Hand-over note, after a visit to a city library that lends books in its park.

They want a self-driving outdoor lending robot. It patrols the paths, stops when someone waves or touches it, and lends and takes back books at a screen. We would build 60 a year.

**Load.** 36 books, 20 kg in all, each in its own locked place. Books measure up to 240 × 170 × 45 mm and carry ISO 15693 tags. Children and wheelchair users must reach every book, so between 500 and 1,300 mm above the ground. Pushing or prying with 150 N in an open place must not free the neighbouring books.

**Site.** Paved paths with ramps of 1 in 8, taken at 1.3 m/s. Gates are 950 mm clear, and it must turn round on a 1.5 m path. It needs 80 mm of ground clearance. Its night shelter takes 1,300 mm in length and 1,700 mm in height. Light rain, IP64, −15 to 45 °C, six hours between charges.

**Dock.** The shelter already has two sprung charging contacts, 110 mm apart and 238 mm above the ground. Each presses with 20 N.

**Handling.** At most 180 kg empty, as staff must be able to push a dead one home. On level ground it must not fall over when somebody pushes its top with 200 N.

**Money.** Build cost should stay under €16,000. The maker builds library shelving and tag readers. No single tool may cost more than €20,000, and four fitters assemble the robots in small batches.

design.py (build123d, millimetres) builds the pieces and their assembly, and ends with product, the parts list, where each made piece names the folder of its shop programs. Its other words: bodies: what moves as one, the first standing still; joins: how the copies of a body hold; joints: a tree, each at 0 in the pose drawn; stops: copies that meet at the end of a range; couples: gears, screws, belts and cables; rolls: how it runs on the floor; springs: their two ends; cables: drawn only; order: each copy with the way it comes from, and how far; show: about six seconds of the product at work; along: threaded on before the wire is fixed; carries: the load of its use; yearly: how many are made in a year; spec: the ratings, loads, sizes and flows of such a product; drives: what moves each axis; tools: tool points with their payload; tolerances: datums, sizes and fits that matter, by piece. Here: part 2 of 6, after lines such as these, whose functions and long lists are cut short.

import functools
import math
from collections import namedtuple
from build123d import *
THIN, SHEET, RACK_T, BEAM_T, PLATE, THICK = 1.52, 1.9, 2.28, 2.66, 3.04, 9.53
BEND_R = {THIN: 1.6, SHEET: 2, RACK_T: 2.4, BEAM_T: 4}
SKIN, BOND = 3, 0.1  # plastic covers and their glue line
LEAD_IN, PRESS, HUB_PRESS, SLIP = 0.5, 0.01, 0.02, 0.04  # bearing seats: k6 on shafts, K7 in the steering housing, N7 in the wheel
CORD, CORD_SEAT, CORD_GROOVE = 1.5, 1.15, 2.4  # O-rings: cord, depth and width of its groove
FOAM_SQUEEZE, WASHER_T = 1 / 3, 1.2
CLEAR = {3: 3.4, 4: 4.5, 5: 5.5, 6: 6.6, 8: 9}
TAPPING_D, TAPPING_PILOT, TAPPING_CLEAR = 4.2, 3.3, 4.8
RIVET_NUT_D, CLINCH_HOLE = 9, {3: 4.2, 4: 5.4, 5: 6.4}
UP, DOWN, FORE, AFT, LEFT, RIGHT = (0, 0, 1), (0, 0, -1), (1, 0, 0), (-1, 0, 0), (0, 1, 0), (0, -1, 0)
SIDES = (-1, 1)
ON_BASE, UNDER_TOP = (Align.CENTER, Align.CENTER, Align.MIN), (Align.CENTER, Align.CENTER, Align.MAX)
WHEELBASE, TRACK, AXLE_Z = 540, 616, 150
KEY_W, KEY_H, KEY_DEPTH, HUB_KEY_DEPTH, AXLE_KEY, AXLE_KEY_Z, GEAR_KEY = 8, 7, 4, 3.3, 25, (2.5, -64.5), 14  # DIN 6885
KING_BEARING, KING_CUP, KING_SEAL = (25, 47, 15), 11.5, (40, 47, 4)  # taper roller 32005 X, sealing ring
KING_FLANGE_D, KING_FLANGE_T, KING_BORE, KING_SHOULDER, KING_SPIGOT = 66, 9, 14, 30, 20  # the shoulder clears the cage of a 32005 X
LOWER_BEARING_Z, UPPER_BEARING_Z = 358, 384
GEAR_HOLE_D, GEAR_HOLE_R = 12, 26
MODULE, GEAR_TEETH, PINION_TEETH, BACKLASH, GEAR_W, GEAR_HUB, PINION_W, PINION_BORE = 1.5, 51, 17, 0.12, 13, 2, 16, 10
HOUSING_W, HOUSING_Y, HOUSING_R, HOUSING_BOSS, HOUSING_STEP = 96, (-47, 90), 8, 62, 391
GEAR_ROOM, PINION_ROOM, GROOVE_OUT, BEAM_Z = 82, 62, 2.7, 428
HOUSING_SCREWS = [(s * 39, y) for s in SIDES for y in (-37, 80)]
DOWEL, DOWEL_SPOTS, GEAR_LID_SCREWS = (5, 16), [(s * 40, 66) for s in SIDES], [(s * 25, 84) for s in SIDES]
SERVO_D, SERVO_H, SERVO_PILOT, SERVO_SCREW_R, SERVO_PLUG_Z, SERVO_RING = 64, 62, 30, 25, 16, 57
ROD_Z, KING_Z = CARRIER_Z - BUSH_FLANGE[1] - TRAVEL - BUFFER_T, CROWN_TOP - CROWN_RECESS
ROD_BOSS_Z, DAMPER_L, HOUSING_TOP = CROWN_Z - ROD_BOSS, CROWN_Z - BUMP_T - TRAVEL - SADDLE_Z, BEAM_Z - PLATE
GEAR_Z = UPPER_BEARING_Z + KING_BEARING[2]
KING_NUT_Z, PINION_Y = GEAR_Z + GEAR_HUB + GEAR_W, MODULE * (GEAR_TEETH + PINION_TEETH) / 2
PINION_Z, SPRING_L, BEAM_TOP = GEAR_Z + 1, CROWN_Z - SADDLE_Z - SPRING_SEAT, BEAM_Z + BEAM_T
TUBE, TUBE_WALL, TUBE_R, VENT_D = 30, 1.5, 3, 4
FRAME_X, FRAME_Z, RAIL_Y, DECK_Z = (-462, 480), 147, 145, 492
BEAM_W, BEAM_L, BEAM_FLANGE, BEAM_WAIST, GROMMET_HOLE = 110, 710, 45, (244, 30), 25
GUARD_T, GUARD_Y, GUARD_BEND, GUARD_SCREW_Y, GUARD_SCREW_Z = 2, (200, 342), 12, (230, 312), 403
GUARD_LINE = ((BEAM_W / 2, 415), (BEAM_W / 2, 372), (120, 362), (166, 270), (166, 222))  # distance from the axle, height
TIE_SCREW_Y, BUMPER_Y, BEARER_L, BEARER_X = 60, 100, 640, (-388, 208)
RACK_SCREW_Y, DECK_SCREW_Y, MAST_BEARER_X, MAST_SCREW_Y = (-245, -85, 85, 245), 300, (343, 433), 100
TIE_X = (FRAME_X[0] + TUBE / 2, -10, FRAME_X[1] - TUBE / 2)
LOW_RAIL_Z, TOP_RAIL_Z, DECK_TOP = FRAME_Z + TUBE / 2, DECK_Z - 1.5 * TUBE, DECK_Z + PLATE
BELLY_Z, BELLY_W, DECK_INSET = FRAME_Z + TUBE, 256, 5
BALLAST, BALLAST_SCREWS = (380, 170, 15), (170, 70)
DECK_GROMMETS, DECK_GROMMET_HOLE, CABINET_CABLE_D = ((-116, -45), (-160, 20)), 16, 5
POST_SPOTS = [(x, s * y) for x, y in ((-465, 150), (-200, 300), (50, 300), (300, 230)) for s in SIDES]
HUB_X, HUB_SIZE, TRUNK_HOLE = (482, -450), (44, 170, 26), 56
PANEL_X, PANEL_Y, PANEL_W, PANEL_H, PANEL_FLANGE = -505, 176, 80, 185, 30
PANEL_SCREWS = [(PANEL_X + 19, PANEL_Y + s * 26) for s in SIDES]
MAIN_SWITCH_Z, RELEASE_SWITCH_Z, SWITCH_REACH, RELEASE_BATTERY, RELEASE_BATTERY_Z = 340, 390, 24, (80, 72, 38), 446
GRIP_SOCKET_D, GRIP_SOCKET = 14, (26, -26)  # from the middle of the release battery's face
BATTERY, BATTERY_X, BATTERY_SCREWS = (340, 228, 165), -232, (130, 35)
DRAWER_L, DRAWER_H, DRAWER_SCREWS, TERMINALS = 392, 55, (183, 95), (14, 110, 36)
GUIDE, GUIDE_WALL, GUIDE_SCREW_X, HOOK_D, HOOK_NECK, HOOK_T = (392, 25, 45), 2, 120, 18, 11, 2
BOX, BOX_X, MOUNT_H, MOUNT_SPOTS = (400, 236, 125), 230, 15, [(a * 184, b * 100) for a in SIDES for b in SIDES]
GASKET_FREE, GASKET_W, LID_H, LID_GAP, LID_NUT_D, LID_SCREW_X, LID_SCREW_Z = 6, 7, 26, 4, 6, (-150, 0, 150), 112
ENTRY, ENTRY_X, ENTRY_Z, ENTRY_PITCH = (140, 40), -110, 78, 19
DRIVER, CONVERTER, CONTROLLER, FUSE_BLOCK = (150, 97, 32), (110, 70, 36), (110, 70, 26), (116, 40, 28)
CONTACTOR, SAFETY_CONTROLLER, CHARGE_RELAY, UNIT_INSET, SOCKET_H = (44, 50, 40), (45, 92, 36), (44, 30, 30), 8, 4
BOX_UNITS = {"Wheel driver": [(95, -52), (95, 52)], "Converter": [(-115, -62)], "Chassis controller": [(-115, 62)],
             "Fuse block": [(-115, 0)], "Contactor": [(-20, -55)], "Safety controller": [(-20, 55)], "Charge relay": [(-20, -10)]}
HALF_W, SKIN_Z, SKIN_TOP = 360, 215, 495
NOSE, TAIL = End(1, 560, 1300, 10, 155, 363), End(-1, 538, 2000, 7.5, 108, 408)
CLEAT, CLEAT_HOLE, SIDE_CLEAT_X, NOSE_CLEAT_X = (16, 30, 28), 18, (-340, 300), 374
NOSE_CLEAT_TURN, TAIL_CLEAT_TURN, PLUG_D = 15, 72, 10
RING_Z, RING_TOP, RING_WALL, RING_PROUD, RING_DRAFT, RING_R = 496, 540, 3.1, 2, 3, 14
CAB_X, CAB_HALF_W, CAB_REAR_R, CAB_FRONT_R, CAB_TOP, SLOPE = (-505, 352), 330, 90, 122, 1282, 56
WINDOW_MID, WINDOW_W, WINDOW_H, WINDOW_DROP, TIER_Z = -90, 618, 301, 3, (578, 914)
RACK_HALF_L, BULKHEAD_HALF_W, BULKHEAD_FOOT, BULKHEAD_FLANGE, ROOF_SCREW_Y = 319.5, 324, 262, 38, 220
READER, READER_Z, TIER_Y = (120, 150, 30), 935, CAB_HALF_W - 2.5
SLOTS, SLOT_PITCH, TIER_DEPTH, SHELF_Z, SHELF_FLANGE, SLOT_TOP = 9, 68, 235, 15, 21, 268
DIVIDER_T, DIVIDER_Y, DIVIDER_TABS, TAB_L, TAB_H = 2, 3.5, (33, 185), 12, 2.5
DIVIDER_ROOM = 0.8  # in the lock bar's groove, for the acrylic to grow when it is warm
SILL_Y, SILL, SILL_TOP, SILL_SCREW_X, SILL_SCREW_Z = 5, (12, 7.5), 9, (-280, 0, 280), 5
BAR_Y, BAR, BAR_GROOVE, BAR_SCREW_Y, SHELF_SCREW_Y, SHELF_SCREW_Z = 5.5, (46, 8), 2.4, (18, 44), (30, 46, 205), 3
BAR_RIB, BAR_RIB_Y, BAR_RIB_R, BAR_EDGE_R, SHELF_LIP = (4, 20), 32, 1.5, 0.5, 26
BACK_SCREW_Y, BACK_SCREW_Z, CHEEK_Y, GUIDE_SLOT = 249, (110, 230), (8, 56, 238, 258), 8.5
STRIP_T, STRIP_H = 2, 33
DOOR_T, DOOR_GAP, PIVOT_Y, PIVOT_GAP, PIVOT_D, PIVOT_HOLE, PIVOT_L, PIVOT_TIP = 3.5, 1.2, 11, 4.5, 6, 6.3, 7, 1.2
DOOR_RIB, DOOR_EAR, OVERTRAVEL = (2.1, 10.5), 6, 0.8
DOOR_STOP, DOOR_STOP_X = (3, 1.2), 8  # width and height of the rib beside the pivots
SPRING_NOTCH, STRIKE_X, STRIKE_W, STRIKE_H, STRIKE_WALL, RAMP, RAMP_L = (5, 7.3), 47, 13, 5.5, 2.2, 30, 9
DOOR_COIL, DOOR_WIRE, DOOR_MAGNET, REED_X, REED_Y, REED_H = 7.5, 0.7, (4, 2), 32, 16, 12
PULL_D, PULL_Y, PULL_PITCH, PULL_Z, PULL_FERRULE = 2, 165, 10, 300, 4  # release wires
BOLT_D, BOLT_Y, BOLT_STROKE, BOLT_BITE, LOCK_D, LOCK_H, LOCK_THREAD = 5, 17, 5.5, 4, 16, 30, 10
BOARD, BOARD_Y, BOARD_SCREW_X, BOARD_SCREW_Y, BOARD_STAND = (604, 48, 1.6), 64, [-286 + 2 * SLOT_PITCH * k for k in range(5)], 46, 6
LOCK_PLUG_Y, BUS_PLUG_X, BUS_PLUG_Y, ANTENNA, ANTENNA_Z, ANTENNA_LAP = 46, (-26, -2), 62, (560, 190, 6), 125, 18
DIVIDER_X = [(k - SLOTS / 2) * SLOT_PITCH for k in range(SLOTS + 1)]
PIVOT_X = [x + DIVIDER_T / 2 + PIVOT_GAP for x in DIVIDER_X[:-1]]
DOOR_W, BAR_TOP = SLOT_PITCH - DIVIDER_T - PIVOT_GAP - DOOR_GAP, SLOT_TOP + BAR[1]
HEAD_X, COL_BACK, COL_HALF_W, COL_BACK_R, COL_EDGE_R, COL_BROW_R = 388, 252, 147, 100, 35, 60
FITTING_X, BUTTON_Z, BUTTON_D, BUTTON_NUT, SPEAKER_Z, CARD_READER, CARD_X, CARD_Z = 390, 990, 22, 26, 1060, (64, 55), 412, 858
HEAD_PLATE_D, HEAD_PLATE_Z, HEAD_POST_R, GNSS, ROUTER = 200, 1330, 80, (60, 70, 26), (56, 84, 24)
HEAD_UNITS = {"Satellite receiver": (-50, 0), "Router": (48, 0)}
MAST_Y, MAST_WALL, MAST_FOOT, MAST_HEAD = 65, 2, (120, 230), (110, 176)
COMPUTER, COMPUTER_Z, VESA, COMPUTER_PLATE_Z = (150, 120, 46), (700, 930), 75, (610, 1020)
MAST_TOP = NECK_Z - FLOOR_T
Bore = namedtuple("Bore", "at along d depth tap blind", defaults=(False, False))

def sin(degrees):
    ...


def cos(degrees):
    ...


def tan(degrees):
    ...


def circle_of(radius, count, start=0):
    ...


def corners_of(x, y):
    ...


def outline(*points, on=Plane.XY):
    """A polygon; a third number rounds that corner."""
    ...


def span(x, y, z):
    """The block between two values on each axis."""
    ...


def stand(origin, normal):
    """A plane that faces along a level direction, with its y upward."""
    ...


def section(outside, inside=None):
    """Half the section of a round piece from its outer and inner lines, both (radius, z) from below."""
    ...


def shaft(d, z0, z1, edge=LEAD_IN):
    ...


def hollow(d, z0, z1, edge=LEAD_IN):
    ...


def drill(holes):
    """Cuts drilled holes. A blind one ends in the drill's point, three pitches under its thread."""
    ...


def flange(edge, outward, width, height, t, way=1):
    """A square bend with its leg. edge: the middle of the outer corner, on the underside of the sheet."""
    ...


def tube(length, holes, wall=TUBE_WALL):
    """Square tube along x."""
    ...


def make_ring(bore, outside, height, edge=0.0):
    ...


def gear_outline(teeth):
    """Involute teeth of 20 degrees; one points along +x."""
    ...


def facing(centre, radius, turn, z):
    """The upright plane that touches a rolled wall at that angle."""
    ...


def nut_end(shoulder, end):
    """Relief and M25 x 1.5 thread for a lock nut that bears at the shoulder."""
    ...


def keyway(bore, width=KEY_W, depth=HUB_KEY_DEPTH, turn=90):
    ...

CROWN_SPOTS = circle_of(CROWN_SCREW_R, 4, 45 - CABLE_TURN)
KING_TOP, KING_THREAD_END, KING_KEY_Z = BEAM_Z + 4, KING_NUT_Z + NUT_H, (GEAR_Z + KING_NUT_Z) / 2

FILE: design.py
KING_OUTSIDE = shaft(KING_FLANGE_D, KING_Z, KING_Z + KING_FLANGE_T) + [
    (KING_SEAL[0] / 2, KING_Z + KING_FLANGE_T), *shaft(KING_SEAL[0], KING_Z, LOWER_BEARING_Z)[2:], ((KING_BEARING[0] + PRESS) / 2, LOWER_BEARING_Z),
    ((KING_BEARING[0] + PRESS) / 2, GEAR_Z - 1), ((KING_BEARING[0] - SLIP) / 2, GEAR_Z), *nut_end(KING_NUT_Z - 1, KING_THREAD_END),
    (KING_SPIGOT / 2, KING_THREAD_END), (KING_SPIGOT / 2, KING_TOP - 1), (KING_SPIGOT / 2 - 1, KING_TOP)]
KING_INSIDE = hollow(KING_BORE, KING_Z, KING_TOP, 1)
KING_HOLES = [Bore((x, y, KING_Z), UP, 6, KING_FLANGE_T, tap=True) for x, y in CROWN_SPOTS]


def make_kingpin():
    """Hollow, so that the motor's cable passes outside the gear room. Its nut clamps gear, cones and spacer against the shoulder."""
    with BuildPart() as part:
        revolve(section(KING_OUTSIDE, KING_INSIDE), Axis.Z)
        drill(KING_HOLES)
        with BuildSketch(stand((0, KEY_DEPTH - KING_BEARING[0] / 2, KING_KEY_Z), RIGHT)):
            SlotOverall(GEAR_KEY + KEY_W, KEY_W, rotation=90)
        extrude(amount=KEY_H, mode=Mode.SUBTRACT)
    return part.part


SPACER_L = UPPER_BEARING_Z - LOWER_BEARING_Z - KING_BEARING[2]
SPACER_OUTSIDE, SPACER_INSIDE = shaft(KING_SHOULDER, 0, SPACER_L), hollow(KING_BEARING[0] + 0.1, 0, SPACER_L)


def make_kingpin_spacer():
    """Between the cones; faced to suit its housing, so that the bearings have no play."""
    with BuildPart() as part:
        revolve(section(SPACER_OUTSIDE, SPACER_INSIDE), Axis.Z)
    return part.part


GEAR_TIP_D, PINION_TIP_D, PINION_KEY = MODULE * (GEAR_TEETH + 2), MODULE * (PINION_TEETH + 2), (3, 1.4)
GEAR_INSIDE, PINION_INSIDE = hollow(KING_BEARING[0], 0, GEAR_HUB + GEAR_W), hollow(PINION_BORE + 0.03, 0, PINION_W, 0.3)


GEAR_HOLES = [Bore((x, y, GEAR_HUB + GEAR_W), DOWN, GEAR_HOLE_D, GEAR_W) for x, y in circle_of(GEAR_HOLE_R, 6, 30)]


def make_steering_gear():
    with BuildPart() as part:
        extrude(Pos(0, 0, GEAR_HUB) * gear_outline(GEAR_TEETH), GEAR_W, dir=UP)
        Cylinder(KING_SHOULDER / 2, GEAR_HUB, align=ON_BASE)
        revolve(section(GEAR_INSIDE), Axis.Z, mode=Mode.SUBTRACT)
        add(keyway(KING_BEARING[0], turn=0), mode=Mode.SUBTRACT)
        drill(GEAR_HOLES)
    return part.part


def make_pinion():
    with BuildPart() as part:
        extrude(gear_outline(PINION_TEETH), PINION_W, dir=UP)
        revolve(section(PINION_INSIDE), Axis.Z, mode=Mode.SUBTRACT)
        add(keyway(PINION_BORE, *PINION_KEY, turn=0), mode=Mode.SUBTRACT)
    return part.part


HOUSING_Z, GEAR_FLOOR, KING_GAP_D = LOWER_BEARING_Z - KING_SEAL[2] - 1, GEAR_Z - 1, 40
HOUSING_HOLES = [Bore((x, y, HOUSING_TOP), DOWN, 6, 15, tap=True, blind=True) for x, y in HOUSING_SCREWS]
GEAR_LID_THREADS = [Bore((x, y, HOUSING_TOP), DOWN, 4, 9, tap=True, blind=True) for x, y in GEAR_LID_SCREWS]
DOWEL_SEATS = [Bore((x, y, HOUSING_TOP), DOWN, DOWEL[0] - 0.03, DOWEL[1] - 5) for x, y in DOWEL_SPOTS]
DOWEL_PILOTS = [seat._replace(d=DOWEL[0] - 0.2, depth=DOWEL[1], blind=True) for seat in DOWEL_SEATS]


def housing_outline():
    w, (near, far) = HOUSING_W / 2, HOUSING_Y
    return outline((-w, near, HOUSING_R), (w, near, HOUSING_R), (w, far, HOUSING_R), (-w, far, HOUSING_R), on=Plane.XY.offset(HOUSING_STEP))


def gear_room(grow=0.0, z=GEAR_FLOOR):
    """A round for each gear, joined by tangents."""
    big, small = GEAR_ROOM / 2 + grow, PINION_ROOM / 2 + grow
    lean = math.degrees(math.asin((big - small) / PINION_Y))
    a, b = (big * cos(lean), big * sin(lean)), (small * cos(lean), PINION_Y + small * sin(lean))
    with BuildSketch(Plane.XY.offset(z)) as sketch:
        with BuildLine():
            ThreePointArc((-a[0], a[1]), (0, -big), a)
            Line(a, b)
            ThreePointArc(b, (0, PINION_Y + small), (-b[0], b[1]))
            Line((-b[0], b[1]), (-a[0], a[1]))
        make_face()
    return sketch.sketch.face()


def make_steering_housing():
    """Two bearings below, the gears above; its lid lies on an O-ring and two dowels."""
    seat, width = (KING_BEARING[1] - PRESS) / 2, KING_BEARING[2]
    with BuildPart() as part:
        extrude(housing_outline(), HOUSING_TOP - HOUSING_STEP)
        with Locations((0, 0, HOUSING_Z)):
            Cylinder(HOUSING_BOSS / 2, HOUSING_STEP - HOUSING_Z, align=ON_BASE)
        extrude(gear_room(), HOUSING_TOP - GEAR_FLOOR, dir=UP, mode=Mode.SUBTRACT)
        revolve(section([(seat + LEAD_IN, HOUSING_Z), (seat, HOUSING_Z + LEAD_IN), (seat, LOWER_BEARING_Z + width), (KING_GAP_D / 2, LOWER_BEARING_Z + width),
                         (KING_GAP_D / 2, UPPER_BEARING_Z), (seat, UPPER_BEARING_Z), (seat, GEAR_FLOOR - LEAD_IN), (seat + LEAD_IN, GEAR_FLOOR)]), Axis.Z, mode=Mode.SUBTRACT)
        extrude(gear_room(GROOVE_OUT + CORD_GROOVE / 2, HOUSING_TOP) - gear_room(GROOVE_OUT - CORD_GROOVE / 2, HOUSING_TOP), CORD_SEAT, dir=DOWN, mode=Mode.SUBTRACT)
        drill(HOUSING_HOLES + GEAR_LID_THREADS + DOWEL_PILOTS)
        drill(DOWEL_SEATS)
    return part.part


def make_housing_o_ring():
    """As it lies in its groove."""
    with BuildPart() as part:
        with BuildSketch(Plane.YZ):
            with Locations((-GEAR_ROOM / 2 - GROOVE_OUT, 0)):
                Circle(CORD / 2)
        sweep(path=gear_room(GROOVE_OUT, 0).outer_wire())
    return part.part


SERVO_SPOTS = circle_of(SERVO_SCREW_R, 4, 45)
SERVO_THREADS = [Bore((x, y, 0), UP, 4, 10, tap=True) for x, y in SERVO_SPOTS]
MODULE_HOLES = [(x, y, CLEAR[6]) for x, y in HOUSING_SCREWS] + [(x, y, DOWEL[0] + 0.2) for x, y in DOWEL_SPOTS]


def make_gear_lid():
    """Carries the servo, so that a wheel module comes out downward, whole and sealed."""
    holes = [(0, 0, GROMMET_HOLE), (0, PINION_Y, SERVO_PILOT + 0.2), *((x, PINION_Y + y, CLEAR[4]) for x, y in SERVO_SPOTS), *((x, y, CLEAR[4]) for x, y in GEAR_LID_SCREWS)]
    with BuildPart() as part:
        with BuildSketch():
            add(Pos(0, 0, -HOUSING_STEP) * housing_outline())
            for x, y, d in holes + MODULE_HOLES:
                with Locations((x, y)):
                    Circle(d / 2, mode=Mode.SUBTRACT)
        extrude(amount=PLATE)
    return part.part


def make_servo_case():
    with BuildPart() as part:
        r = SERVO_D / 2
        revolve(section([(SERVO_PILOT / 2, -2), (SERVO_PILOT / 2, 0), (r, 0), (r, 26), (r - 2, 27), (r - 2, SERVO_H - 2), (r - 4, SERVO_H)],
                        [(PINION_BORE / 2 + 0.05, -2), (PINION_BORE / 2 + 0.05, 20), (0, 20), (0, SERVO_H)]), Axis.Z)
        with Locations(Plane((0, r - 4, SERVO_PLUG_Z), z_dir=LEFT)):
            Cylinder(7, 12, align=ON_BASE)
        add(make_ring(SERVO_RING - 0.5, SERVO_RING - 0.5 + 2 * CORD_GROOVE, CORD_SEAT), mode=Mode.SUBTRACT)
        drill(SERVO_THREADS)
    return part.part


def make_servo_shaft():
    """With its key and the collar that the pinion is bonded against; z = 0 is the pinion's underside."""
    with BuildPart() as part:
        Cylinder(PINION_BORE / 2, BEAM_Z - PINION_Z + 19.5, align=ON_BASE)
        with Locations((0, 0, PINION_W)):
            Cylinder(PINION_BORE / 2 + 2, 3, align=ON_BASE)
        add(span((0, PINION_BORE / 2 + PINION_KEY[1] - 0.2), (0.02 - PINION_KEY[0] / 2, PINION_KEY[0] / 2 - 0.02), (1, PINION_W - 1)))
    return part.part


# ================================================================ frame
def wall_hole(x, normal, d):
    """A hole through one wall of a tube."""
    return Bore(tuple(Vector(x, 0, 0) + Vector(normal) * TUBE / 2), tuple(-Vector(normal)), d, 2 * TUBE_WALL + 2)


RAIL_L, POST_L, TIE_L, MAST_BEARER_L = FRAME_X[1] - FRAME_X[0], TOP_RAIL_Z - LOW_RAIL_Z - TUBE, 2 * RAIL_Y - TUBE, 2 * RAIL_Y + TUBE
POST_HOLES = [wall_hole(0, LEFT, VENT_D)]
TIE_HOLES = [wall_hole(s * TIE_SCREW_Y, way, RIVET_NUT_D) for s in SIDES for way in (UP, DOWN)] + [wall_hole(s * BUMPER_Y, RIGHT, RIVET_NUT_D) for s in SIDES]
BEARER_HOLES = [wall_hole(y, UP, RIVET_NUT_D) for y in (*RACK_SCREW_Y, -DECK_SCREW_Y, DECK_SCREW_Y)]
MAST_BEARER_HOLES = [wall_hole(s * MAST_SCREW_Y, UP, RIVET_NUT_D) for s in SIDES]


def make_rail():
    return tube(RAIL_L, [])


def make_post():
    return tube(POST_L, POST_HOLES)


def make_tie():
    return tube(TIE_L, TIE_HOLES)


def make_bearer():
    return tube(BEARER_L, BEARER_HOLES)


def make_mast_bearer():
    return tube(MAST_BEARER_L, MAST_BEARER_HOLES)


GUARD_THREADS = [Bore((a * BEAM_W / 2, b * y, GUARD_SCREW_Z - BEAM_Z), (-a, 0, 0), 4, BEAM_T, tap=True) for a, b in corners_of(1, 1) for y in GUARD_SCREW_Y]


def make_axle_beam():
    """A channel, open below, with a steering unit at each end whose servo comes up through it. Its flanges are cut back where the battery passes."""
    with BuildSketch() as opening:
        with Locations((0, PINION_Y)):
            Circle(SERVO_D / 2 + 1)
            RectangleRounded(20, SERVO_D + 30, 5)
        with Locations((0, PINION_Y / 2)):
            SlotCenterToCenter(PINION_Y, GROMMET_HOLE + 8, rotation=90)
        for x, y, d in MODULE_HOLES + [(x, y, CLEAR[8]) for x, y in GEAR_LID_SCREWS]:
            with Locations((x, y)):
                Circle(d / 2)
    with BuildPart() as part:
        with BuildSketch():
            Rectangle(BEAM_W - 2 * (BEND_R[BEAM_T] + BEAM_T), BEAM_L)
            for turn in (0, 180):
                add(Rot(0, 0, turn) * Pos(0, -TRACK / 2) * opening.sketch, mode=Mode.SUBTRACT)
            SlotOverall(200, 50, rotation=90, mode=Mode.SUBTRACT)
        extrude(amount=BEAM_T)
        add([flange((s * BEAM_W / 2, 0, 0), (s, 0, 0), BEAM_L, BEAM_FLANGE, BEAM_T, -1) for s in SIDES])
        with BuildSketch(Plane.YZ):
            with Locations((0, BEAM_T - BEAM_WAIST[1])):
                RectangleRounded(BEAM_WAIST[0], BEAM_FLANGE, 10, align=(Align.CENTER, Align.MAX))
        extrude(amount=BEAM_W, both=True, mode=Mode.SUBTRACT)
        drill(GUARD_THREADS)
    return part.part


def make_mudguard():
    """Lines half a wheel arch; it hangs from a flange of the axle beam."""
    points = [Vector(p) for p in GUARD_LINE]
    normals = [Vector(UP).cross(b - a).normalized() for a, b in zip(points, points[1:])]
    inner, outer = [GUARD_LINE[0]], [tuple(points[0] + normals[0] * GUARD_T)[:2]]
    for point, before, after in zip(points[1:], normals, normals[1:]):
        concave = before.cross(after).Z > 0
        inner.append((point.X, point.Y, GUARD_BEND + GUARD_T * concave))
        outer.append((*tuple(point + (before + after) * GUARD_T / (1 + before.dot(after)))[:2], GUARD_BEND + GUARD_T * (not concave)))
    with BuildPart() as part:
        extrude(outline(*inner, GUARD_LINE[-1], tuple(points[-1] + normals[-1] * GUARD_T)[:2], *outer[::-1], on=Plane.XZ), (GUARD_Y[1] - GUARD_Y[0]) / 2, both=True)
        drill([Bore((BEAM_W / 2, y - sum(GUARD_Y) / 2, GUARD_SCREW_Z), FORE, CLEAR[5], GUARD_T) for y in GUARD_SCREW_Y])
    return part.part


RACK_SPOTS = [(x, y) for x in BEARER_X for y in RACK_SCREW_Y]
DECK_SPOTS = [(x, s * DECK_SCREW_Y) for x in BEARER_X for s in SIDES]
MAST_SPOTS = [(x, s * MAST_SCREW_Y) for x in MAST_BEARER_X for s in SIDES]


def unit_spots(size):
    """Where a bought unit has its tapped feet."""
    return corners_of(size[0] / 2 - UNIT_INSET, size[1] / 2 - UNIT_INSET)[::3]


def cleat_spots():
    return [tuple(wall.from_local_coords((0, 0, -CLEAT_HOLE)))[:2] for wall in cleat_planes() + cover_rib_planes()]


def tower_screw_spots():
    return [tuple((place * Pos(x, y, 0)).position)[:2] for place in tower_places() for x, y in TOWER_SCREWS]


def make_deck():
    """The cabinet's floor, shut against the wheels' spray. Plugged holes let a driver up to the towers' screws."""
    holes = [(*p, CLEAR[6]) for p in RACK_SPOTS + DECK_SPOTS + MAST_SPOTS] + [(*p, TAPPING_CLEAR) for p in cleat_spots()]
    holes += [(*tuple(screw.position)[:2], CLEAR[4]) for screw in PLACES["Hub screw"]] + [(HEAD_X, 0, TRUNK_HOLE)] + [(*p, CLINCH_HOLE[5]) for p in POST_SPOTS]
    holes += [(*p, DECK_GROMMET_HOLE) for p in DECK_GROMMETS] + [(*p, PLUG_D) for p in tower_screw_spots()] + [(*p, CLEAR[5]) for p in PANEL_SCREWS]
    with BuildPart() as part:
        with BuildSketch():
            add(plan(DECK_INSET, 0))
            for x, y, d in holes:
                with Locations((x, y)):
                    Circle(d / 2, mode=Mode.SUBTRACT)
        extrude(amount=PLATE)
    return part.part


def make_switch_panel():
    """Hangs under the deck, so that the tail cover comes off over both switches. Its origin is the middle of its top edge, on the outer face."""
    holes = [(0, z, BUTTON_D + 0.3) for z in (MAIN_SWITCH_Z, RELEASE_SWITCH_Z)] + [(x, RELEASE_BATTERY_Z + z, CLEAR[4]) for x, z in unit_spots(RELEASE_BATTERY)]
    holes.append((GRIP_SOCKET[0], RELEASE_BATTERY_Z + GRIP_SOCKET[1], GRIP_SOCKET_D + 1))
    half, edge = PANEL_W / 2, BEND_R[SHEET] + SHEET
    with BuildPart() as part:
        extrude(outline((-half, -edge), (-half, -PANEL_H, 10), (half, -PANEL_H, 10), (half, -edge)), SHEET)
        add(flange((0, 0, 0), LEFT, PANEL_W, PANEL_FLANGE, SHEET))
        drill([Bore((x, z - DECK_Z, 0), UP, d, SHEET) for x, z, d in holes])
        drill([Bore((y - PANEL_Y, 0, x - PANEL_X), RIGHT, CLINCH_HOLE[5], SHEET) for x, y in PANEL_SCREWS])
    return part.part


def make_key_switch(body_d, depth):
    """Goes into a 22 mm panel hole from behind; z = 0 is the panel's outer face."""
    r = BUTTON_D / 2
    with BuildPart() as part:
        revolve(section([*shaft(body_d, -depth, -SHEET, 1), (r, -SHEET), (r, 8), (r - 1, 8), (r - 1, SWITCH_REACH - 1), (r - 2, SWITCH_REACH)]), Axis.Z)
        with Locations((0, 0, SWITCH_REACH)):
            Box(2, 9, 12, mode=Mode.SUBTRACT)
    return part.part


BELLY_SPOTS = [(x, s * TIE_SCREW_Y) for x in TIE_X for s in SIDES]
BALLAST_SPOTS = [(middle + x, y) for middle in (BATTERY_X, BOX_X) for x, y in corners_of(*BALLAST_SCREWS)]
DRAWER_SPOTS, GUIDE_SPOTS = ([(BATTERY_X + x, y) for x, y in corners_of(reach, DRAWER_SCREWS[1])] for reach in (DRAWER_SCREWS[0], GUIDE_SCREW_X))


def make_belly_plate():
    holes = [(*p, 7) for p in BELLY_SPOTS + GUIDE_SPOTS] + [(BOX_X + x, y, CLINCH_HOLE[5]) for x, y in MOUNT_SPOTS]
    holes += [(*p, CLINCH_HOLE[5]) for p in BALLAST_SPOTS]
    with BuildPart() as part:
        with BuildSketch():
            with Locations((sum(FRAME_X) / 2, 0)):
                RectangleRounded(RAIL_L, BELLY_W, 5)
            with Locations((BATTERY_X, 0), (BOX_X, 0)):
                RectangleRounded(300, 110, 25, mode=Mode.SUBTRACT)
            for x, y, d in holes:
                with Locations((x, y)):
                    Circle(d / 2, mode=Mode.SUBTRACT)
        extrude(amount=SHEET)
    return part.part


def make_ballast():
    """Steadies the robot against a push at its top; it comes off downward once the skirt is off."""
    with BuildPart() as part:
        with BuildSketch():
            RectangleRounded(*BALLAST[:2], 5)
            with Locations(*corners_of(*BALLAST_SCREWS)):
                Circle(CLEAR[5] / 2, mode=Mode.SUBTRACT)
        extrude(amount=BALLAST[2])
    return part.part


GUIDE_HOLES = [Bore((s * x, 0, z), way, RIVET_NUT_D, 2 * GUIDE_WALL) for x, z, way in ((DRAWER_SCREWS[0], GUIDE[2], DOWN), (GUIDE_SCREW_X, 0, UP)) for s in SIDES]


def make_drawer_guide():
    """So high that the battery slides out over the skirt."""
    length, width, height = GUIDE
    with BuildPart() as part:
        with BuildSketch(Plane.YZ):
            with Locations((0, height / 2)):
                RectangleRounded(width, height, TUBE_R)
                RectangleRounded(width - 2 * GUIDE_WALL, height - 2 * GUIDE_WALL, TUBE_R - GUIDE_WALL, mode=Mode.SUBTRACT)
        extrude(amount=length / 2, both=True)
        drill(GUIDE_HOLES)
    return part.part


HOOK_GAP = SHEET + 0.3
HOOK_OUTSIDE = [(HOOK_NECK / 2, 0), (HOOK_NECK / 2, HOOK_GAP), (HOOK_D / 2 - 1.5, HOOK_GAP), (HOOK_D / 2, HOOK_GAP + 1), (HOOK_D / 2, HOOK_GAP + HOOK_T)]


def make_drawer_hook():
    """The drawer's slotted front end slides under it."""
    with BuildPart() as part:
        revolve(section(HOOK_OUTSIDE), Axis.Z)
        Hole(CLEAR[6] / 2)
    return part.part


DRAWER_HALF_W = BATTERY[1] / 2 + SHEET + 0.2
BATTERY_THREADS = [Bore((a * BATTERY_SCREWS[0], b * BATTERY[1] / 2, BATTERY_SCREWS[1]), (0, -b, 0), 6, 14, tap=True) for a, b in corners_of(1, 1)]


def make_battery_drawer():
    with BuildPart() as part:
        with BuildSketch():
            Rectangle(DRAWER_L, 2 * (DRAWER_HALF_W - BEND_R[SHEET] - SHEET))
            SlotOverall(280, 110, mode=Mode.SUBTRACT)
            with Locations(*corners_of(*DRAWER_SCREWS)[:2]):
                Circle(3.5, mode=Mode.SUBTRACT)
            with Locations(*[(DRAWER_L / 2, s * DRAWER_SCREWS[1]) for s in SIDES]):
                SlotCenterToCenter(DRAWER_L - 2 * DRAWER_SCREWS[0], HOOK_NECK + 1, mode=Mode.SUBTRACT)
        extrude(amount=SHEET)
        add([flange((0, s * DRAWER_HALF_W, 0), (0, s, 0), DRAWER_L, DRAWER_H, SHEET) for s in SIDES])
        drill([Bore((x, y, z + SHEET), -Vector(way), 7, 2 * SHEET) for (x, y, z), way, *_ in BATTERY_THREADS])
    return part.part


def make_battery():
    with BuildPart() as part:
        Box(*BATTERY, align=ON_BASE)
        fillet(part.edges().filter_by(Axis.X), 5)
        with Locations((BATTERY[0] / 2, 0, BATTERY[2] - TERMINALS[2])):
            Box(*TERMINALS, align=(Align.MIN, Align.CENTER, Align.CENTER))
        drill(BATTERY_THREADS)
    return part.part


UNIT_SIZES = dict(zip(BOX_UNITS, (DRIVER, CONVERTER, CONTROLLER, FUSE_BLOCK, CONTACTOR, SAFETY_CONTROLLER, CHARGE_RELAY)))
BOX_UNIT_SPOTS = [(x + a, y + b) for name, spots in BOX_UNITS.items() for x, y in spots for a, b in unit_spots(UNIT_SIZES[name])]
LID_SIZE, LID_Z = [size + 2 * (THIN + LID_GAP) for size in BOX[:2]], BOX[2] + GASKET_FREE * (1 - FOAM_SQUEEZE)
LID_SPOTS = [(x, s) for x in LID_SCREW_X for s in SIDES]


def make_electronics_box():
    """Floor and long walls; both ends are welded in all round."""
    length, width, height = BOX
    with BuildPart() as part:
        Box(length, width - 2 * (BEND_R[SHEET] + SHEET), SHEET, align=ON_BASE)
        add([flange((0, s * width / 2, 0), (0, s, 0), length, height, SHEET) for s in SIDES])
        drill([Bore((x, y, 0), UP, CLEAR[4], SHEET) for x, y in BOX_UNIT_SPOTS] + [Bore((x, y, 0), UP, CLEAR[5], SHEET) for x, y in MOUNT_SPOTS])
        drill([Bore((x, s * width / 2, LID_SCREW_Z), (0, -s, 0), LID_NUT_D, SHEET) for x, s in LID_SPOTS])
        with BuildSketch(Plane.XZ):
            with Locations((ENTRY_X, ENTRY_Z)):
                RectangleRounded(*ENTRY, 5)
        extrude(amount=width, both=True, mode=Mode.SUBTRACT)
    return part.part


def make_box_end():
    half, r = BOX[1] / 2 - SHEET, BEND_R[SHEET]
    with BuildPart() as part:
        extrude(outline((-half, SHEET, r), (half, SHEET, r), (half, BOX[2]), (-half, BOX[2])), SHEET)
    return part.part


def make_box_lid():
    """It seals on the gasket under its top; the four walls only shed water."""
    (length, width), edge = LID_SIZE, 2 * (BEND_R[THIN] + THIN)
    with BuildPart() as part:
        Box(length - edge, width - edge, THIN, align=ON_BASE)
        for s in SIDES:
            add([flange((s * length / 2, 0, 0), (s, 0, 0), width - edge, LID_H, THIN, -1), flange((0, s * width / 2, 0), (0, s, 0), length - edge, LID_H, THIN, -1)])
        drill([Bore((x, s * width / 2, LID_SCREW_Z - LID_Z), (0, -s, 0), CLEAR[5], THIN) for x, s in LID_SPOTS])
    return part.part


def make_lid_gasket():
    """The edge of the box's wall sinks into its middle."""
    length, width = (size - 2 * (BEND_R[THIN] + THIN) for size in LID_SIZE)
    with BuildPart() as part:
        with BuildSketch():
            RectangleRounded(length, width, 1)
            RectangleRounded(length - 2 * GASKET_W, width - 2 * GASKET_W, 2, mode=Mode.SUBTRACT)
        extrude(amount=GASKET_FREE)
    return part.part


def pierced(wall):
    """Where cables pass out through a cable entry, in its own frame, and their diameters."""
    for lead in CABLES:
        points = [wall.to_local_coords(Vector(point)) for _, point, _ in lead["through"]]
        yield from ((a.X, a.Y, lead["d"]) for a, b in zip(points, points[1:]) if a.Z < 0 < b.Z and abs(a.X) < ENTRY[0] / 2 and abs(a.Y) < ENTRY[1] / 2)


def make_cable_entry(side):
    """A split frame that snaps into the box's wall once the plugs are through. Each cable is laid into a slit insert, which grips it; the others are blind."""
    with BuildPart() as part:
        for grow, z, height, taper in ((4, 0, 3, 0), (0.2, -SHEET, SHEET, 0), (0.8, -SHEET, -2, 25)):
            with BuildSketch(Plane.XY.offset(z)):
                RectangleRounded(ENTRY[0] + 2 * grow, ENTRY[1] + 2 * min(grow, 2), 5 + grow)
            extrude(amount=height, taper=taper)
        with Locations((0, 0, 3)):
            with GridLocations(ENTRY_PITCH, ENTRY_PITCH, 7, 2):
                Box(ENTRY_PITCH - 2, ENTRY_PITCH - 2, 2, mode=Mode.SUBTRACT)
            Box(2 * ENTRY[0], 0.5, 2, mode=Mode.SUBTRACT)
        drill([Bore((x, y, 3), DOWN, d, 8) for x, y, d in pierced(Plane(ENTRIES[side > 0]))])
    return part.part


def make_rubber_mount():
    with BuildPart() as part:
        revolve(section([(2.5, -6), (2.5, 0), (10, 0), (9, MOUNT_H / 2), (10, MOUNT_H)]), Axis.Z)
        drill([Bore((0, 0, MOUNT_H), DOWN, 5, 8)])
    return part.part


def unit_threads(size):
    return [Bore((x, y, 0), UP, 4, 9, tap=True) for x, y in unit_spots(size)]


@functools.cache
def make_socket(d):
    """The keyed shroud for the plug of a cable of that diameter."""
    with BuildPart() as part:
        with BuildSketch(Plane.XY.offset(-1)):
            Circle(d / 2 + 2.2)
            Circle(d / 2 + 1.2, mode=Mode.SUBTRACT)
            with Locations((d / 2 + 1.2, 0)):
                Rectangle(1.4, 1)
        extrude(amount=SOCKET_H + 1)
    return part.part


def sockets(name, body):
    """One wherever a cable ends on a copy of this unit."""
    ends = [pointing(point, Vector(way) * sense) for lead in CABLES for (_, point, way), sense in ((lead["through"][0], 1), (lead["through"][-1], -1))]
    box, found = body.bounding_box().add(body.bounding_box(), 0.2), {}
    for place in PLACES[name]:
        for k, end in enumerate(ends):
            local = place.inverse() * end
            if all(low < v < high for low, v, high in zip(box.min, local.position, box.max)):
                found[tuple(round(v) for v in local.position)] = local * make_socket(CABLES[k // 2]["d"])
    return list(found.values())


def make_unit(name, size, fins=0):
    """A bought electrical unit that is screwed on from below."""
    with BuildPart() as part:
        Box(*size, align=ON_BASE)
        fillet(part.edges().filter_by(Axis.Z), 3)
        if fins:
            with Locations((0, 0, size[2])):
                with GridLocations(0, (size[1] - 16) / fins, 1, fins):
                    Box(size[0] - 80, 4, 10, mode=Mode.SUBTRACT)
        drill(unit_threads(size))
        add(sockets(name, part.part))
    return part.part


def make_release_battery():
    """Its output runs through the hand grip that plugs into its face; the socket reaches out through switch panel and tail cover."""
    length = SHEET + SWITCH_REACH
    with BuildPart() as part:
        add(make_unit("Release battery", RELEASE_BATTERY))
        with Locations((*GRIP_SOCKET, 0)):
            Cylinder(GRIP_SOCKET_D / 2, length, align=UNDER_TOP)
        drill([Bore((*GRIP_SOCKET, -length), UP, GRIP_SOCKET_D - 4, 12)])
    return part.part


COMPUTER_THREADS = [Bore((x, y, 0), UP, 4, 9, tap=True) for x, y in corners_of(VESA / 2, VESA / 2)]


def make_computer():
    """Fanless, on VESA 75."""
    with BuildPart() as part:
        Box(COMPUTER[1], COMPUTER[0], COMPUTER[2], align=ON_BASE)
        with Locations((0, 0, COMPUTER[2])):
            with GridLocations(9, 0, 12, 1):
                Box(5, COMPUTER[0], 20, mode=Mode.SUBTRACT)
        drill(COMPUTER_THREADS)
        add(sockets("Computer", part.part))
    return part.part


# ================================================================ mast
UPRIGHT_L = MAST_TOP - DECK_TOP - 2 * THICK
UPRIGHT_Z, COMPUTER_SCREW_Z = (MAST_TOP + DECK_TOP) / 2, (COMPUTER_PLATE_Z[0] + 10, COMPUTER_PLATE_Z[1] - 10)
UPRIGHT_HOLES = [wall_hole(z - UPRIGHT_Z, DOWN, RIVET_NUT_D) for z in COMPUTER_SCREW_Z] + [wall_hole(0, UP, VENT_D)]


def make_upright():
    return tube(UPRIGHT_L, UPRIGHT_HOLES, MAST_WALL)


def mast_plate(size, holes):
    with BuildPart() as part:
        with BuildSketch():
            RectangleRounded(*size, 10)
            Circle(TRUNK_HOLE / 2, mode=Mode.SUBTRACT)
        extrude(amount=THICK)
        drill(holes)
    return part.part


def make_mast_foot():
    return mast_plate(MAST_FOOT, [Bore((x - HEAD_X, y, 0), UP, 7, THICK) for x, y in MAST_SPOTS])


def mast_head_threads():
    return [Bore((x, y, THICK), DOWN, 5, THICK, tap=True) for x, y in NECK_SCREWS]


def make_mast_head():
    return mast_plate(MAST_HEAD, mast_head_threads())

def make_computer_plate():
    with BuildPart() as part:
        with BuildSketch():
            with Locations((0, sum(COMPUTER_PLATE_Z) / 2)):
                RectangleRounded(2 * MAST_Y + TUBE, COMPUTER_PLATE_Z[1] - COMPUTER_PLATE_Z[0], 6)
                SlotOverall(84, 44, mode=Mode.SUBTRACT)
            with Locations(*[(s * MAST_Y, z) for s in SIDES for z in COMPUTER_SCREW_Z]):
                Circle(3.5, mode=Mode.SUBTRACT)
            with Locations(*[(0, z) for z in COMPUTER_Z]):
                with GridLocations(VESA, VESA, 2, 2):
                    Circle(CLEAR[4] / 2, mode=Mode.SUBTRACT)
        extrude(amount=SHEET)
    return part.part


HEAD_UNIT_SIZES = dict(zip(HEAD_UNITS, (GNSS, ROUTER)))
HEAD_UNIT_SPOTS = [(x + a, y + b) for name, (x, y) in HEAD_UNITS.items() for a, b in unit_spots(HEAD_UNIT_SIZES[name])]


def make_head_plate():
    """The antennas' ground plane."""
    with BuildPart() as part:
        with BuildSketch():
            Circle(HEAD_PLATE_D / 2)
            SlotOverall(60, 24, rotation=90, mode=Mode.SUBTRACT)
            with Locations(*HEAD_POSTS):
                Circle(TAPPING_CLEAR / 2, mode=Mode.SUBTRACT)
            with Locations(*HEAD_UNIT_SPOTS):
                Circle(CLEAR[4] / 2, mode=Mode.SUBTRACT)
        extrude(amount=THIN)
    return part.part


# ================================================================ book rack
BULKHEAD_H = CAB_TOP - BOND - DECK_TOP
BULKHEAD_SCREW_X = RACK_T + RACK_HALF_L - (BEARER_X[1] - WINDOW_MID)
BAR_SCREWS, SHELF_SCREWS = [(y, SLOT_TOP + BAR[1] / 2) for y in BAR_SCREW_Y], [(y, SHELF_SCREW_Z) for y in SHELF_SCREW_Y] + [(BACK_SCREW_Y, z) for z in BACK_SCREW_Z]
CHEEK_SCREWS, TIER_SCREWS = BAR_SCREWS[:1] + SHELF_SCREWS[:1], BAR_SCREWS[1:] + SHELF_SCREWS[1:]
PULL_SPOTS = [(PULL_Y + k * PULL_PITCH, PULL_Z) for k in range(SLOTS)]
READER_SPOTS = [(y, READER_Z + z) for y, z in unit_spots(READER)]


def make_bulkhead():
    """An end wall of the rack. Its outer face is x = 0, and both flanges turn toward the books. The heads of a tier's cheek screws slide into its open slots."""
    edge, step = BEND_R[RACK_T] + RACK_T, RING_TOP + 10 - DECK_TOP
    half = [(BULKHEAD_FOOT, edge), (BULKHEAD_FOOT, step, 5), (BULKHEAD_HALF_W, step, 5), (BULKHEAD_HALF_W, BULKHEAD_H - 12, 5), (BULKHEAD_FOOT, BULKHEAD_H - 12, 5), (BULKHEAD_FOOT, BULKHEAD_H - edge)]
    holes = [(s * (TIER_Y - y), tier + z) for s in SIDES for tier in TIER_Z for y, z in TIER_SCREWS + PULL_SPOTS] + READER_SPOTS
    with BuildPart() as part:
        with BuildSketch(Plane.YZ):
            add(outline(*half, *[(-p[0], *p[1:]) for p in half[::-1]]))
            with Locations(*[(s * (TIER_Y - TIER_DEPTH / 2 - 12), tier + SLOT_TOP / 2 + 5 - DECK_TOP) for s in SIDES for tier in TIER_Z]):
                RectangleRounded(170, 226, 20, mode=Mode.SUBTRACT)
            with Locations(*[(0, READER_Z + s * 205 - DECK_TOP) for s in SIDES]):
                RectangleRounded(124, 210, 20, mode=Mode.SUBTRACT)
            with Locations(*[(y, z - DECK_TOP) for y, z in holes]):
                Circle(CLEAR[4] / 2, mode=Mode.SUBTRACT)
            for y, z in CHEEK_SCREWS:
                w = GUIDE_SLOT / 2
                jaw = [(TIER_Y - y - w, w, 3), (BULKHEAD_HALF_W - 4, w), (BULKHEAD_HALF_W + 1, w + 3)]
                add([outline(*[(s * p[0], tier + z - DECK_TOP + up * p[1], *p[2:]) for up in SIDES for p in jaw[::up]]) for s in SIDES for tier in TIER_Z], mode=Mode.SUBTRACT)
        extrude(amount=RACK_T)
        add([Plane.YZ * flange((0, z, 0), (0, way, 0), 2 * BULKHEAD_FOOT, BULKHEAD_FLANGE, RACK_T) for z, way in ((0, -1), (BULKHEAD_H, 1))])
        drill([Bore((BULKHEAD_SCREW_X, y, 0), UP, 7, RACK_T) for y in RACK_SCREW_Y])
        drill([Bore((BULKHEAD_SCREW_X, s * ROOF_SCREW_Y, BULKHEAD_H), DOWN, CLINCH_HOLE[5], RACK_T) for s in SIDES])
    return part.part


def make_cheek():
    """Ties shelf and lock bar into one cassette."""
    front, post, wall, back = CHEEK_Y
    low, foot, shoulder = SHELF_Z - SHELF_FLANGE, SHELF_Z - 3, BACK_SCREW_Z[1] + 10
    with BuildPart() as part:
        with BuildSketch():
            add(outline((front, low, 3), (back, low, 3), (back, shoulder, 3), (wall, shoulder, 3), (wall, foot, 10), (post, foot, 10), (post, BAR_TOP + 4, 3), (front, BAR_TOP + 4, 3)))
            with Locations(*BAR_SCREWS, *SHELF_SCREWS):
                Circle(CLEAR[4] / 2, mode=Mode.SUBTRACT)
        extrude(amount=THIN)
    return part.part


SHELF_Y, SHELF_HALF_L = SILL_Y + SILL[0], RACK_HALF_L - BOND - THIN
SILL_NUT_HOLES = [Bore((x, SHELF_Y, SILL_SCREW_Z), LEFT, CLINCH_HOLE[3], THIN) for x in SILL_SCREW_X]
SHELF_END_HOLES = [Bore((s * SHELF_HALF_L, y, z), (-s, 0, 0), CLINCH_HOLE[4], THIN) for s in SIDES for y, z in SHELF_SCREWS]


def make_shelf():
    """Floor and back wall of nine slots. The back wall is flanged to both bulkheads, and braces the rack fore and aft."""
    edge, under, back = BEND_R[THIN] + THIN, SHELF_Z - THIN, TIER_DEPTH + THIN
    length, depth, middle = 2 * (SHELF_HALF_L - edge), back - SHELF_Y - 2 * edge, (back + SHELF_Y) / 2
    with BuildPart() as part:
        with BuildSketch(Plane.XY.offset(under)):
            with Locations((0, middle)):
                Rectangle(length, depth)
            with Locations(*[(x, y) for x in DIVIDER_X for y in DIVIDER_TABS]):
                Rectangle(DIVIDER_T + 0.3, TAB_L + 0.3, mode=Mode.SUBTRACT)
        extrude(amount=THIN)
        add([flange((0, SHELF_Y, under), RIGHT, length, SHELF_LIP, THIN, -1), flange((0, back, under), LEFT, length, SLOT_TOP - SHELF_FLANGE - under, THIN)])
        add([flange((s * SHELF_HALF_L, middle, under), (s, 0, 0), depth, SHELF_FLANGE, THIN, -1) for s in SIDES])
        low, high = SHELF_Z + 10, SLOT_TOP - SHELF_FLANGE
        add([stand((0, TIER_DEPTH, (low + high) / 2), LEFT) * flange((s * SHELF_HALF_L, 0, 0), (s, 0, 0), high - low, SHELF_FLANGE, THIN) for s in SIDES])
        with BuildSketch(stand((0, TIER_DEPTH, ANTENNA_Z), RIGHT)):
            RectangleRounded(ANTENNA[0] - 2 * ANTENNA_LAP, ANTENNA[1] - 2 * ANTENNA_LAP, 15)
        extrude(amount=-THIN, mode=Mode.SUBTRACT)
        drill(SILL_NUT_HOLES + SHELF_END_HOLES)
    return part.part


SILL_L = 2 * DIVIDER_X[-1] + 2 * DIVIDER_T
SILL_HOLES = [Bore((x, PIVOT_Y, SILL_TOP), DOWN, PIVOT_HOLE, SILL[1]) for x in PIVOT_X] + [Bore((x, SILL_Y, SILL_SCREW_Z), LEFT, CLEAR[3], SILL[0]) for x in SILL_SCREW_X]


def make_sill():
    """The doors' lower pivots run in it. Anodised aluminium, so that it grows with shelf and lock bar."""
    with BuildPart() as part:
        add(span((-SILL_L / 2, SILL_L / 2), (SILL_Y, SHELF_Y), (SILL_TOP - SILL[1], SILL_TOP)))
        drill(SILL_HOLES)
    return part.part


def make_divider():
    """The notch at its top stops the ear of a door that is pushed in."""
    back, nose, stop, notch = TIER_DEPTH - ANTENNA[2] - 1, SHELF_Y - 0.5, PIVOT_Y + DOOR_T / 2 + OVERTRAVEL, SLOT_TOP - DOOR_EAR - 2 * DOOR_GAP
    tabs = [p for y in DIVIDER_TABS for p in ((y - TAB_L / 2, SHELF_Z), (y - TAB_L / 2, SHELF_Z - TAB_H), (y + TAB_L / 2, SHELF_Z - TAB_H), (y + TAB_L / 2, SHELF_Z))]
    crest = SLOT_TOP + TAB_H - DIVIDER_ROOM
    top = [(back, SLOT_TOP - 20, 10), (BAR_Y + BAR[0] + 45, SLOT_TOP - 20, 10), (BAR_Y + BAR[0], crest), (stop, crest), (stop, notch, 0.8), (DIVIDER_Y, notch)]
    with BuildPart() as part:
        extrude(outline((DIVIDER_Y, SILL_TOP + 0.5), (nose, SILL_TOP + 0.5), (nose, SHELF_Z), *tabs, (back, SHELF_Z), *top, on=Plane.YZ), DIVIDER_T / 2, both=True)
    return part.part


BAR_FACE_HOLES = [Bore((x, PIVOT_Y, SLOT_TOP), UP, PIVOT_HOLE, BAR[1]) for x in PIVOT_X]
BAR_FACE_HOLES += [Bore((x + STRIKE_X, BOLT_Y, SLOT_TOP), UP, LOCK_THREAD, BAR[1], tap=True) for x in PIVOT_X]
BAR_FACE_HOLES += [Bore((x, BOARD_SCREW_Y, SLOT_TOP), UP, 3, BAR[1], tap=True) for x in BOARD_SCREW_X]
BAR_FACE_HOLES += [Bore((x + REED_X, REED_Y, SLOT_TOP), UP, 5, BAR[1], tap=True) for x in PIVOT_X]
BAR_END_HOLES = [Bore((s * SHELF_HALF_L, y, z), (-s, 0, 0), 4, 7.6, tap=True, blind=True) for s in SIDES for y, z in BAR_SCREWS]


def lock_bar_profile():
    back, crest, (near, far) = BAR_Y + BAR[0], BAR_TOP + BAR_RIB[1], (BAR_RIB_Y + s * BAR_RIB[0] / 2 for s in SIDES)
    flat = [(BAR_Y, BAR_TOP), (BAR_Y, SLOT_TOP), (back, SLOT_TOP), (back, BAR_TOP)]
    rib = [(far, BAR_TOP), (far, crest), (near, crest), (near, BAR_TOP)]
    return outline(*[(*p, BAR_EDGE_R) for p in flat], *[(*p, BAR_RIB_R) for p in rib])


def make_lock_bar():
    """Carries the upper pivots, the locks, the door contacts and the tier's board. Its rib keeps the bolts in their doors when it is pushed from an open slot."""
    with BuildPart() as part:
        with BuildSketch(Plane.YZ):
            add(lock_bar_profile())
        extrude(amount=SHELF_HALF_L, both=True)
        with Locations(*[(x, BAR_Y, SLOT_TOP) for x in DIVIDER_X]):
            Box(BAR_GROOVE, 3 * BAR[0], 2 * TAB_H, mode=Mode.SUBTRACT)
        drill(BAR_FACE_HOLES + BAR_END_HOLES)
        with Locations(*[(x, PIVOT_Y, SLOT_TOP) for x in PIVOT_X]):
            Cone(PIVOT_HOLE / 2 + LEAD_IN, PIVOT_HOLE / 2 - LEAD_IN, 2 * LEAD_IN, align=ON_BASE, mode=Mode.SUBTRACT)
    return part.part


def make_number_strip():
    with BuildPart() as part:
        Box(SILL_L + 8, STRIP_H, STRIP_T, align=(Align.CENTER, Align.MIN, Align.MIN))
    return part.part


DOOR_Z, DOOR_TOP = SILL_TOP + 0.3, SLOT_TOP - DOOR_GAP
STRIKE_Y, STRIKE_Z = BOLT_Y - PIVOT_Y + BOLT_D / 2 + 0.2, DOOR_TOP - STRIKE_H


def door_pockets():
    """For the bolt and for the magnet; both open upward only."""
    half, w = DOOR_T / 2, STRIKE_W / 2 - STRIKE_WALL
    with BuildPart() as part:
        extrude(-outline((STRIKE_X - w, half, 1), (STRIKE_X + w, half, 1), (STRIKE_X + w, STRIKE_Y, 1), (STRIKE_X - w, STRIKE_Y, 1), on=Plane.XY.offset(DOOR_TOP)), STRIKE_H, taper=1)
        with Locations((REED_X, REED_Y - PIVOT_Y, DOOR_TOP)):
            Cone((DOOR_MAGNET[0] + BOND) / 2, DOOR_MAGNET[0] / 2 + BOND, DOOR_MAGNET[1], align=UNDER_TOP)
    return part.part


def make_door():
    """About its pivots. The lock's bolt drops into a pocket behind the leaf, which shuts its tip in on all sides."""
    left, right, half = STRIKE_X - STRIKE_W / 2, STRIKE_X + STRIKE_W / 2, DOOR_T / 2
    ear, toe = DOOR_W + DOOR_GAP + DIVIDER_T, STRIKE_Y + 1 + RAMP_L
    leaf = outline((SPRING_NOTCH[0], DOOR_Z), (DOOR_W, DOOR_Z, 2), (DOOR_W, DOOR_TOP - DOOR_EAR), (ear, DOOR_TOP - DOOR_EAR), (ear, DOOR_TOP),
                   (0, DOOR_TOP), (0, DOOR_Z + SPRING_NOTCH[1]), (SPRING_NOTCH[0], DOOR_Z + SPRING_NOTCH[1]), on=Plane.XZ)
    strike = outline((half, STRIKE_Z - 2.8), (toe, STRIKE_Z - 2.4), (toe, DOOR_TOP - RAMP_L * tan(RAMP)), (STRIKE_Y + 1, DOOR_TOP), (half, DOOR_TOP), on=Plane.YZ.offset(STRIKE_X))
    with BuildPart() as catch:
        extrude(strike, STRIKE_W / 2, both=True)
        extrude(outline((left, 0), (right, 0), (right - 0.4, toe + 1), (left + 0.4, toe + 1)), SLOT_TOP, mode=Mode.INTERSECT)
    with BuildPart() as part:
        extrude(leaf, half, both=True)
        with Locations((0, 0, SILL_TOP - PIVOT_L)):
            Cylinder(PIVOT_D / 2, SLOT_TOP - SILL_TOP + 2 * PIVOT_L, align=ON_BASE)
        chamfer(part.edges().filter_by(GeomType.CIRCLE).filter_by(lambda e: not DOOR_Z - 1 < e.center().Z < DOOR_TOP + 1), PIVOT_TIP)
        add(catch.part)
        with BuildSketch(stand((REED_X, half, DOOR_TOP - 2), LEFT)):
            Rectangle(8, 4)
        extrude(amount=7.5, taper=1)
        with BuildSketch(stand((DOOR_W - 3, half, (SHELF_Z + DOOR_TOP) / 2), LEFT)):
            Rectangle(DOOR_RIB[0], DOOR_TOP - SHELF_Z - 4)
        extrude(amount=DOOR_RIB[1], taper=0.6)
        with BuildSketch(stand((DOOR_STOP_X, -half, SHELF_Z), RIGHT)):
            Rectangle(DOOR_STOP[0], DOOR_TOP - DOOR_EAR - 2 * DOOR_GAP - SHELF_Z, align=(Align.CENTER, Align.MIN))
        extrude(amount=DOOR_STOP[1], taper=2)
        with BuildSketch(stand((DOOR_W / 2 + 8, half, DOOR_Z + 1.4), LEFT)):
            Rectangle(34, 2.4)
        extrude(amount=SHELF_Y - PIVOT_Y - half - BOND, taper=2)
        add(door_pockets(), mode=Mode.SUBTRACT)
    return part.part


def door_spring_tips():
    """On the divider, and on the door."""
    return (DOOR_WIRE / 2 - PIVOT_GAP, 16, SHELF_Z + 0.8), (16, (DOOR_T + DOOR_WIRE) / 2, DOOR_Z + 1)


def make_door_spring():
    """Round the lower pivot, wound up 190 degrees with the door shut; its fixed leg lies over the shelf. Its coils are drawn as a ring"""
    fixed, moving = door_spring_tips()
    with BuildPart() as part:
        with Locations((0, 0, DOOR_Z + 0.3)):
            add(make_ring(DOOR_COIL - DOOR_WIRE, DOOR_COIL + DOOR_WIRE, SPRING_NOTCH[1] - 0.6))
        for root, tip in (((-DOOR_COIL / 2, 0, fixed[2]), fixed), ((0, DOOR_COIL / 2, moving[2]), moving)):
            with Locations(Plane(root, z_dir=Vector(tip) - Vector(root))):
                Cylinder(0.32, math.dist(root, tip), align=ON_BASE)
    return part.part


def make_lock_case():
    """A tubular solenoid with a threaded nose; z = 0 is its shoulder."""
    with BuildPart() as part:
        revolve(section([(LOCK_THREAD / 2, 0.5 - BAR[1]), (LOCK_THREAD / 2, 0), (LOCK_D / 2, 0), (LOCK_D / 2, LOCK_H)],
                        [(BOLT_D / 2 + 0.05, 0.5 - BAR[1]), (BOLT_D / 2 + 0.05, 2), (4.5, 2), (4.5, 12 + BOLT_STROKE), (0, 12 + BOLT_STROKE), (0, LOCK_H)]), Axis.Z)
    return part.part


def make_lock_bolt():
    tip = DOOR_TOP - BOLT_BITE - BAR_TOP
    with BuildPart() as part:
        revolve(section([(BOLT_D / 2 - 1.2, tip), (BOLT_D / 2, tip + 1.2 * tan(RAMP)), (BOLT_D / 2, 2), (4.45, 2), (4.45, 12)]), Axis.Z)
    return part.part


def make_door_contact():
    """A reed switch in a threaded barrel; z = 0 is its shoulder."""
    with BuildPart() as part:
        with BuildSketch():
            RegularPolygon(3.5, 6, major_radius=False)
        extrude(amount=REED_H)
        Cylinder(2.5, BAR[1] - LEAD_IN, align=UNDER_TOP)
    return part.part


def make_release_knob():
    """Its ferrule snaps into the rear bulkhead and takes the end of the wire's sheath."""
    r = CLEAR[4] / 2
    with BuildPart() as part:
        revolve(section([(r - 0.5, -PULL_FERRULE), (r + 0.4, -RACK_T), (r, -RACK_T), (r, 0), (3.5, 0), (3.5, 2), (2, 2), (2, 12), (4, 15), (4, 18), (3, 19)]), Axis.Z)
        with Locations((0, 0, -0.3)):
            Box(1, 4 * r, PULL_FERRULE, align=UNDER_TOP, mode=Mode.SUBTRACT)
    return part.part


def make_door_magnet():
    with BuildPart() as part:
        Cylinder(DOOR_MAGNET[0] / 2, DOOR_MAGNET[1], align=ON_BASE)
    return part.part


def make_drip_rail():
    """Reaches under sill and pivots to the shelf, and leads what runs down the doors out over the wall."""
    face = TIER_Y - CAB_HALF_W
    lip = [(face - 1.5, -8), (face, -8), (face, -WINDOW_DROP), (face + SKIN, -WINDOW_DROP), (SHELF_Y + 0.2, 0), (SHELF_Y + 0.2, 1.2), (face - 1.5, 1.2 - WINDOW_DROP, 1)]
    with BuildPart() as part:
        extrude(outline(*lip, on=Plane.YZ), WINDOW_W / 2 - BOND, both=True)
    return part.part


def make_tier_board():
    with BuildPart() as part:
        with BuildSketch():
            Rectangle(*BOARD[:2])
            with Locations(*[(x, BOARD_SCREW_Y - BOARD_Y) for x in BOARD_SCREW_X]):
                Circle(1.6, mode=Mode.SUBTRACT)
        extrude(amount=BOARD[2])
    return part.part


def make_block(size):
    with BuildPart() as part:
        Box(*size, align=ON_BASE)
    return part.part


def make_book(size):
    """Its spine is toward -y."""
    with BuildPart() as part:
        Box(*size, align=(Align.CENTER, Align.MIN, Align.MIN))
        fillet(part.edges().filter_by(Axis.Z).group_by(Axis.Y)[0], 5)
    return part.part


# ================================================================ chassis covers, in the robot's own frame
def end_vertex(end):
    return end.apex + end.bow * (1 / cos(end.sweep) - 1)


def bow_centre(end):
    return (end.way * (end.apex - end.bow), 0)


def corner_centre(end, side):
    return (end.way * (end_vertex(end) - HALF_W * tan(end.sweep) - end.corner * tan(45 - end.sweep / 2)), side * (HALF_W - end.corner))


def heading(end, turn):
    """The direction of an end's wall that is turned so far toward +y."""
    return turn if end.way > 0 else 180 - turn


def on_bow(end, y, z):
    return facing(bow_centre(end), end.bow, heading(end, math.degrees(math.asin(y / end.bow))), z)


def on_corner(end, side, turn, z):
    return facing(corner_centre(end, side), end.corner, heading(end, side * turn), z)


def on_side(side, x, z):
    return stand((x, side * HALF_W, z), (0, side, 0))


def plan(inset, z):
    """The chassis seen from above, so far inside its skin."""
    points = []
    for end in (NOSE, TAIL):
        tip = end_vertex(end) - inset / cos(end.sweep)
        corner = end.way * (tip - (HALF_W - inset) * tan(end.sweep))
        points += [(corner, -end.way * (HALF_W - inset), end.corner - inset), (end.way * tip, 0, end.bow - inset), (corner, end.way * (HALF_W - inset), end.corner - inset)]
    return outline(*points, on=Plane.XY.offset(z))


def wall_between(outer, inner, z0, z1):
    with BuildPart() as part:
        extrude(plan(outer, z0), z1 - z0)
        extrude(plan(inner, z0), z1 - z0, mode=Mode.SUBTRACT)
    return part.part
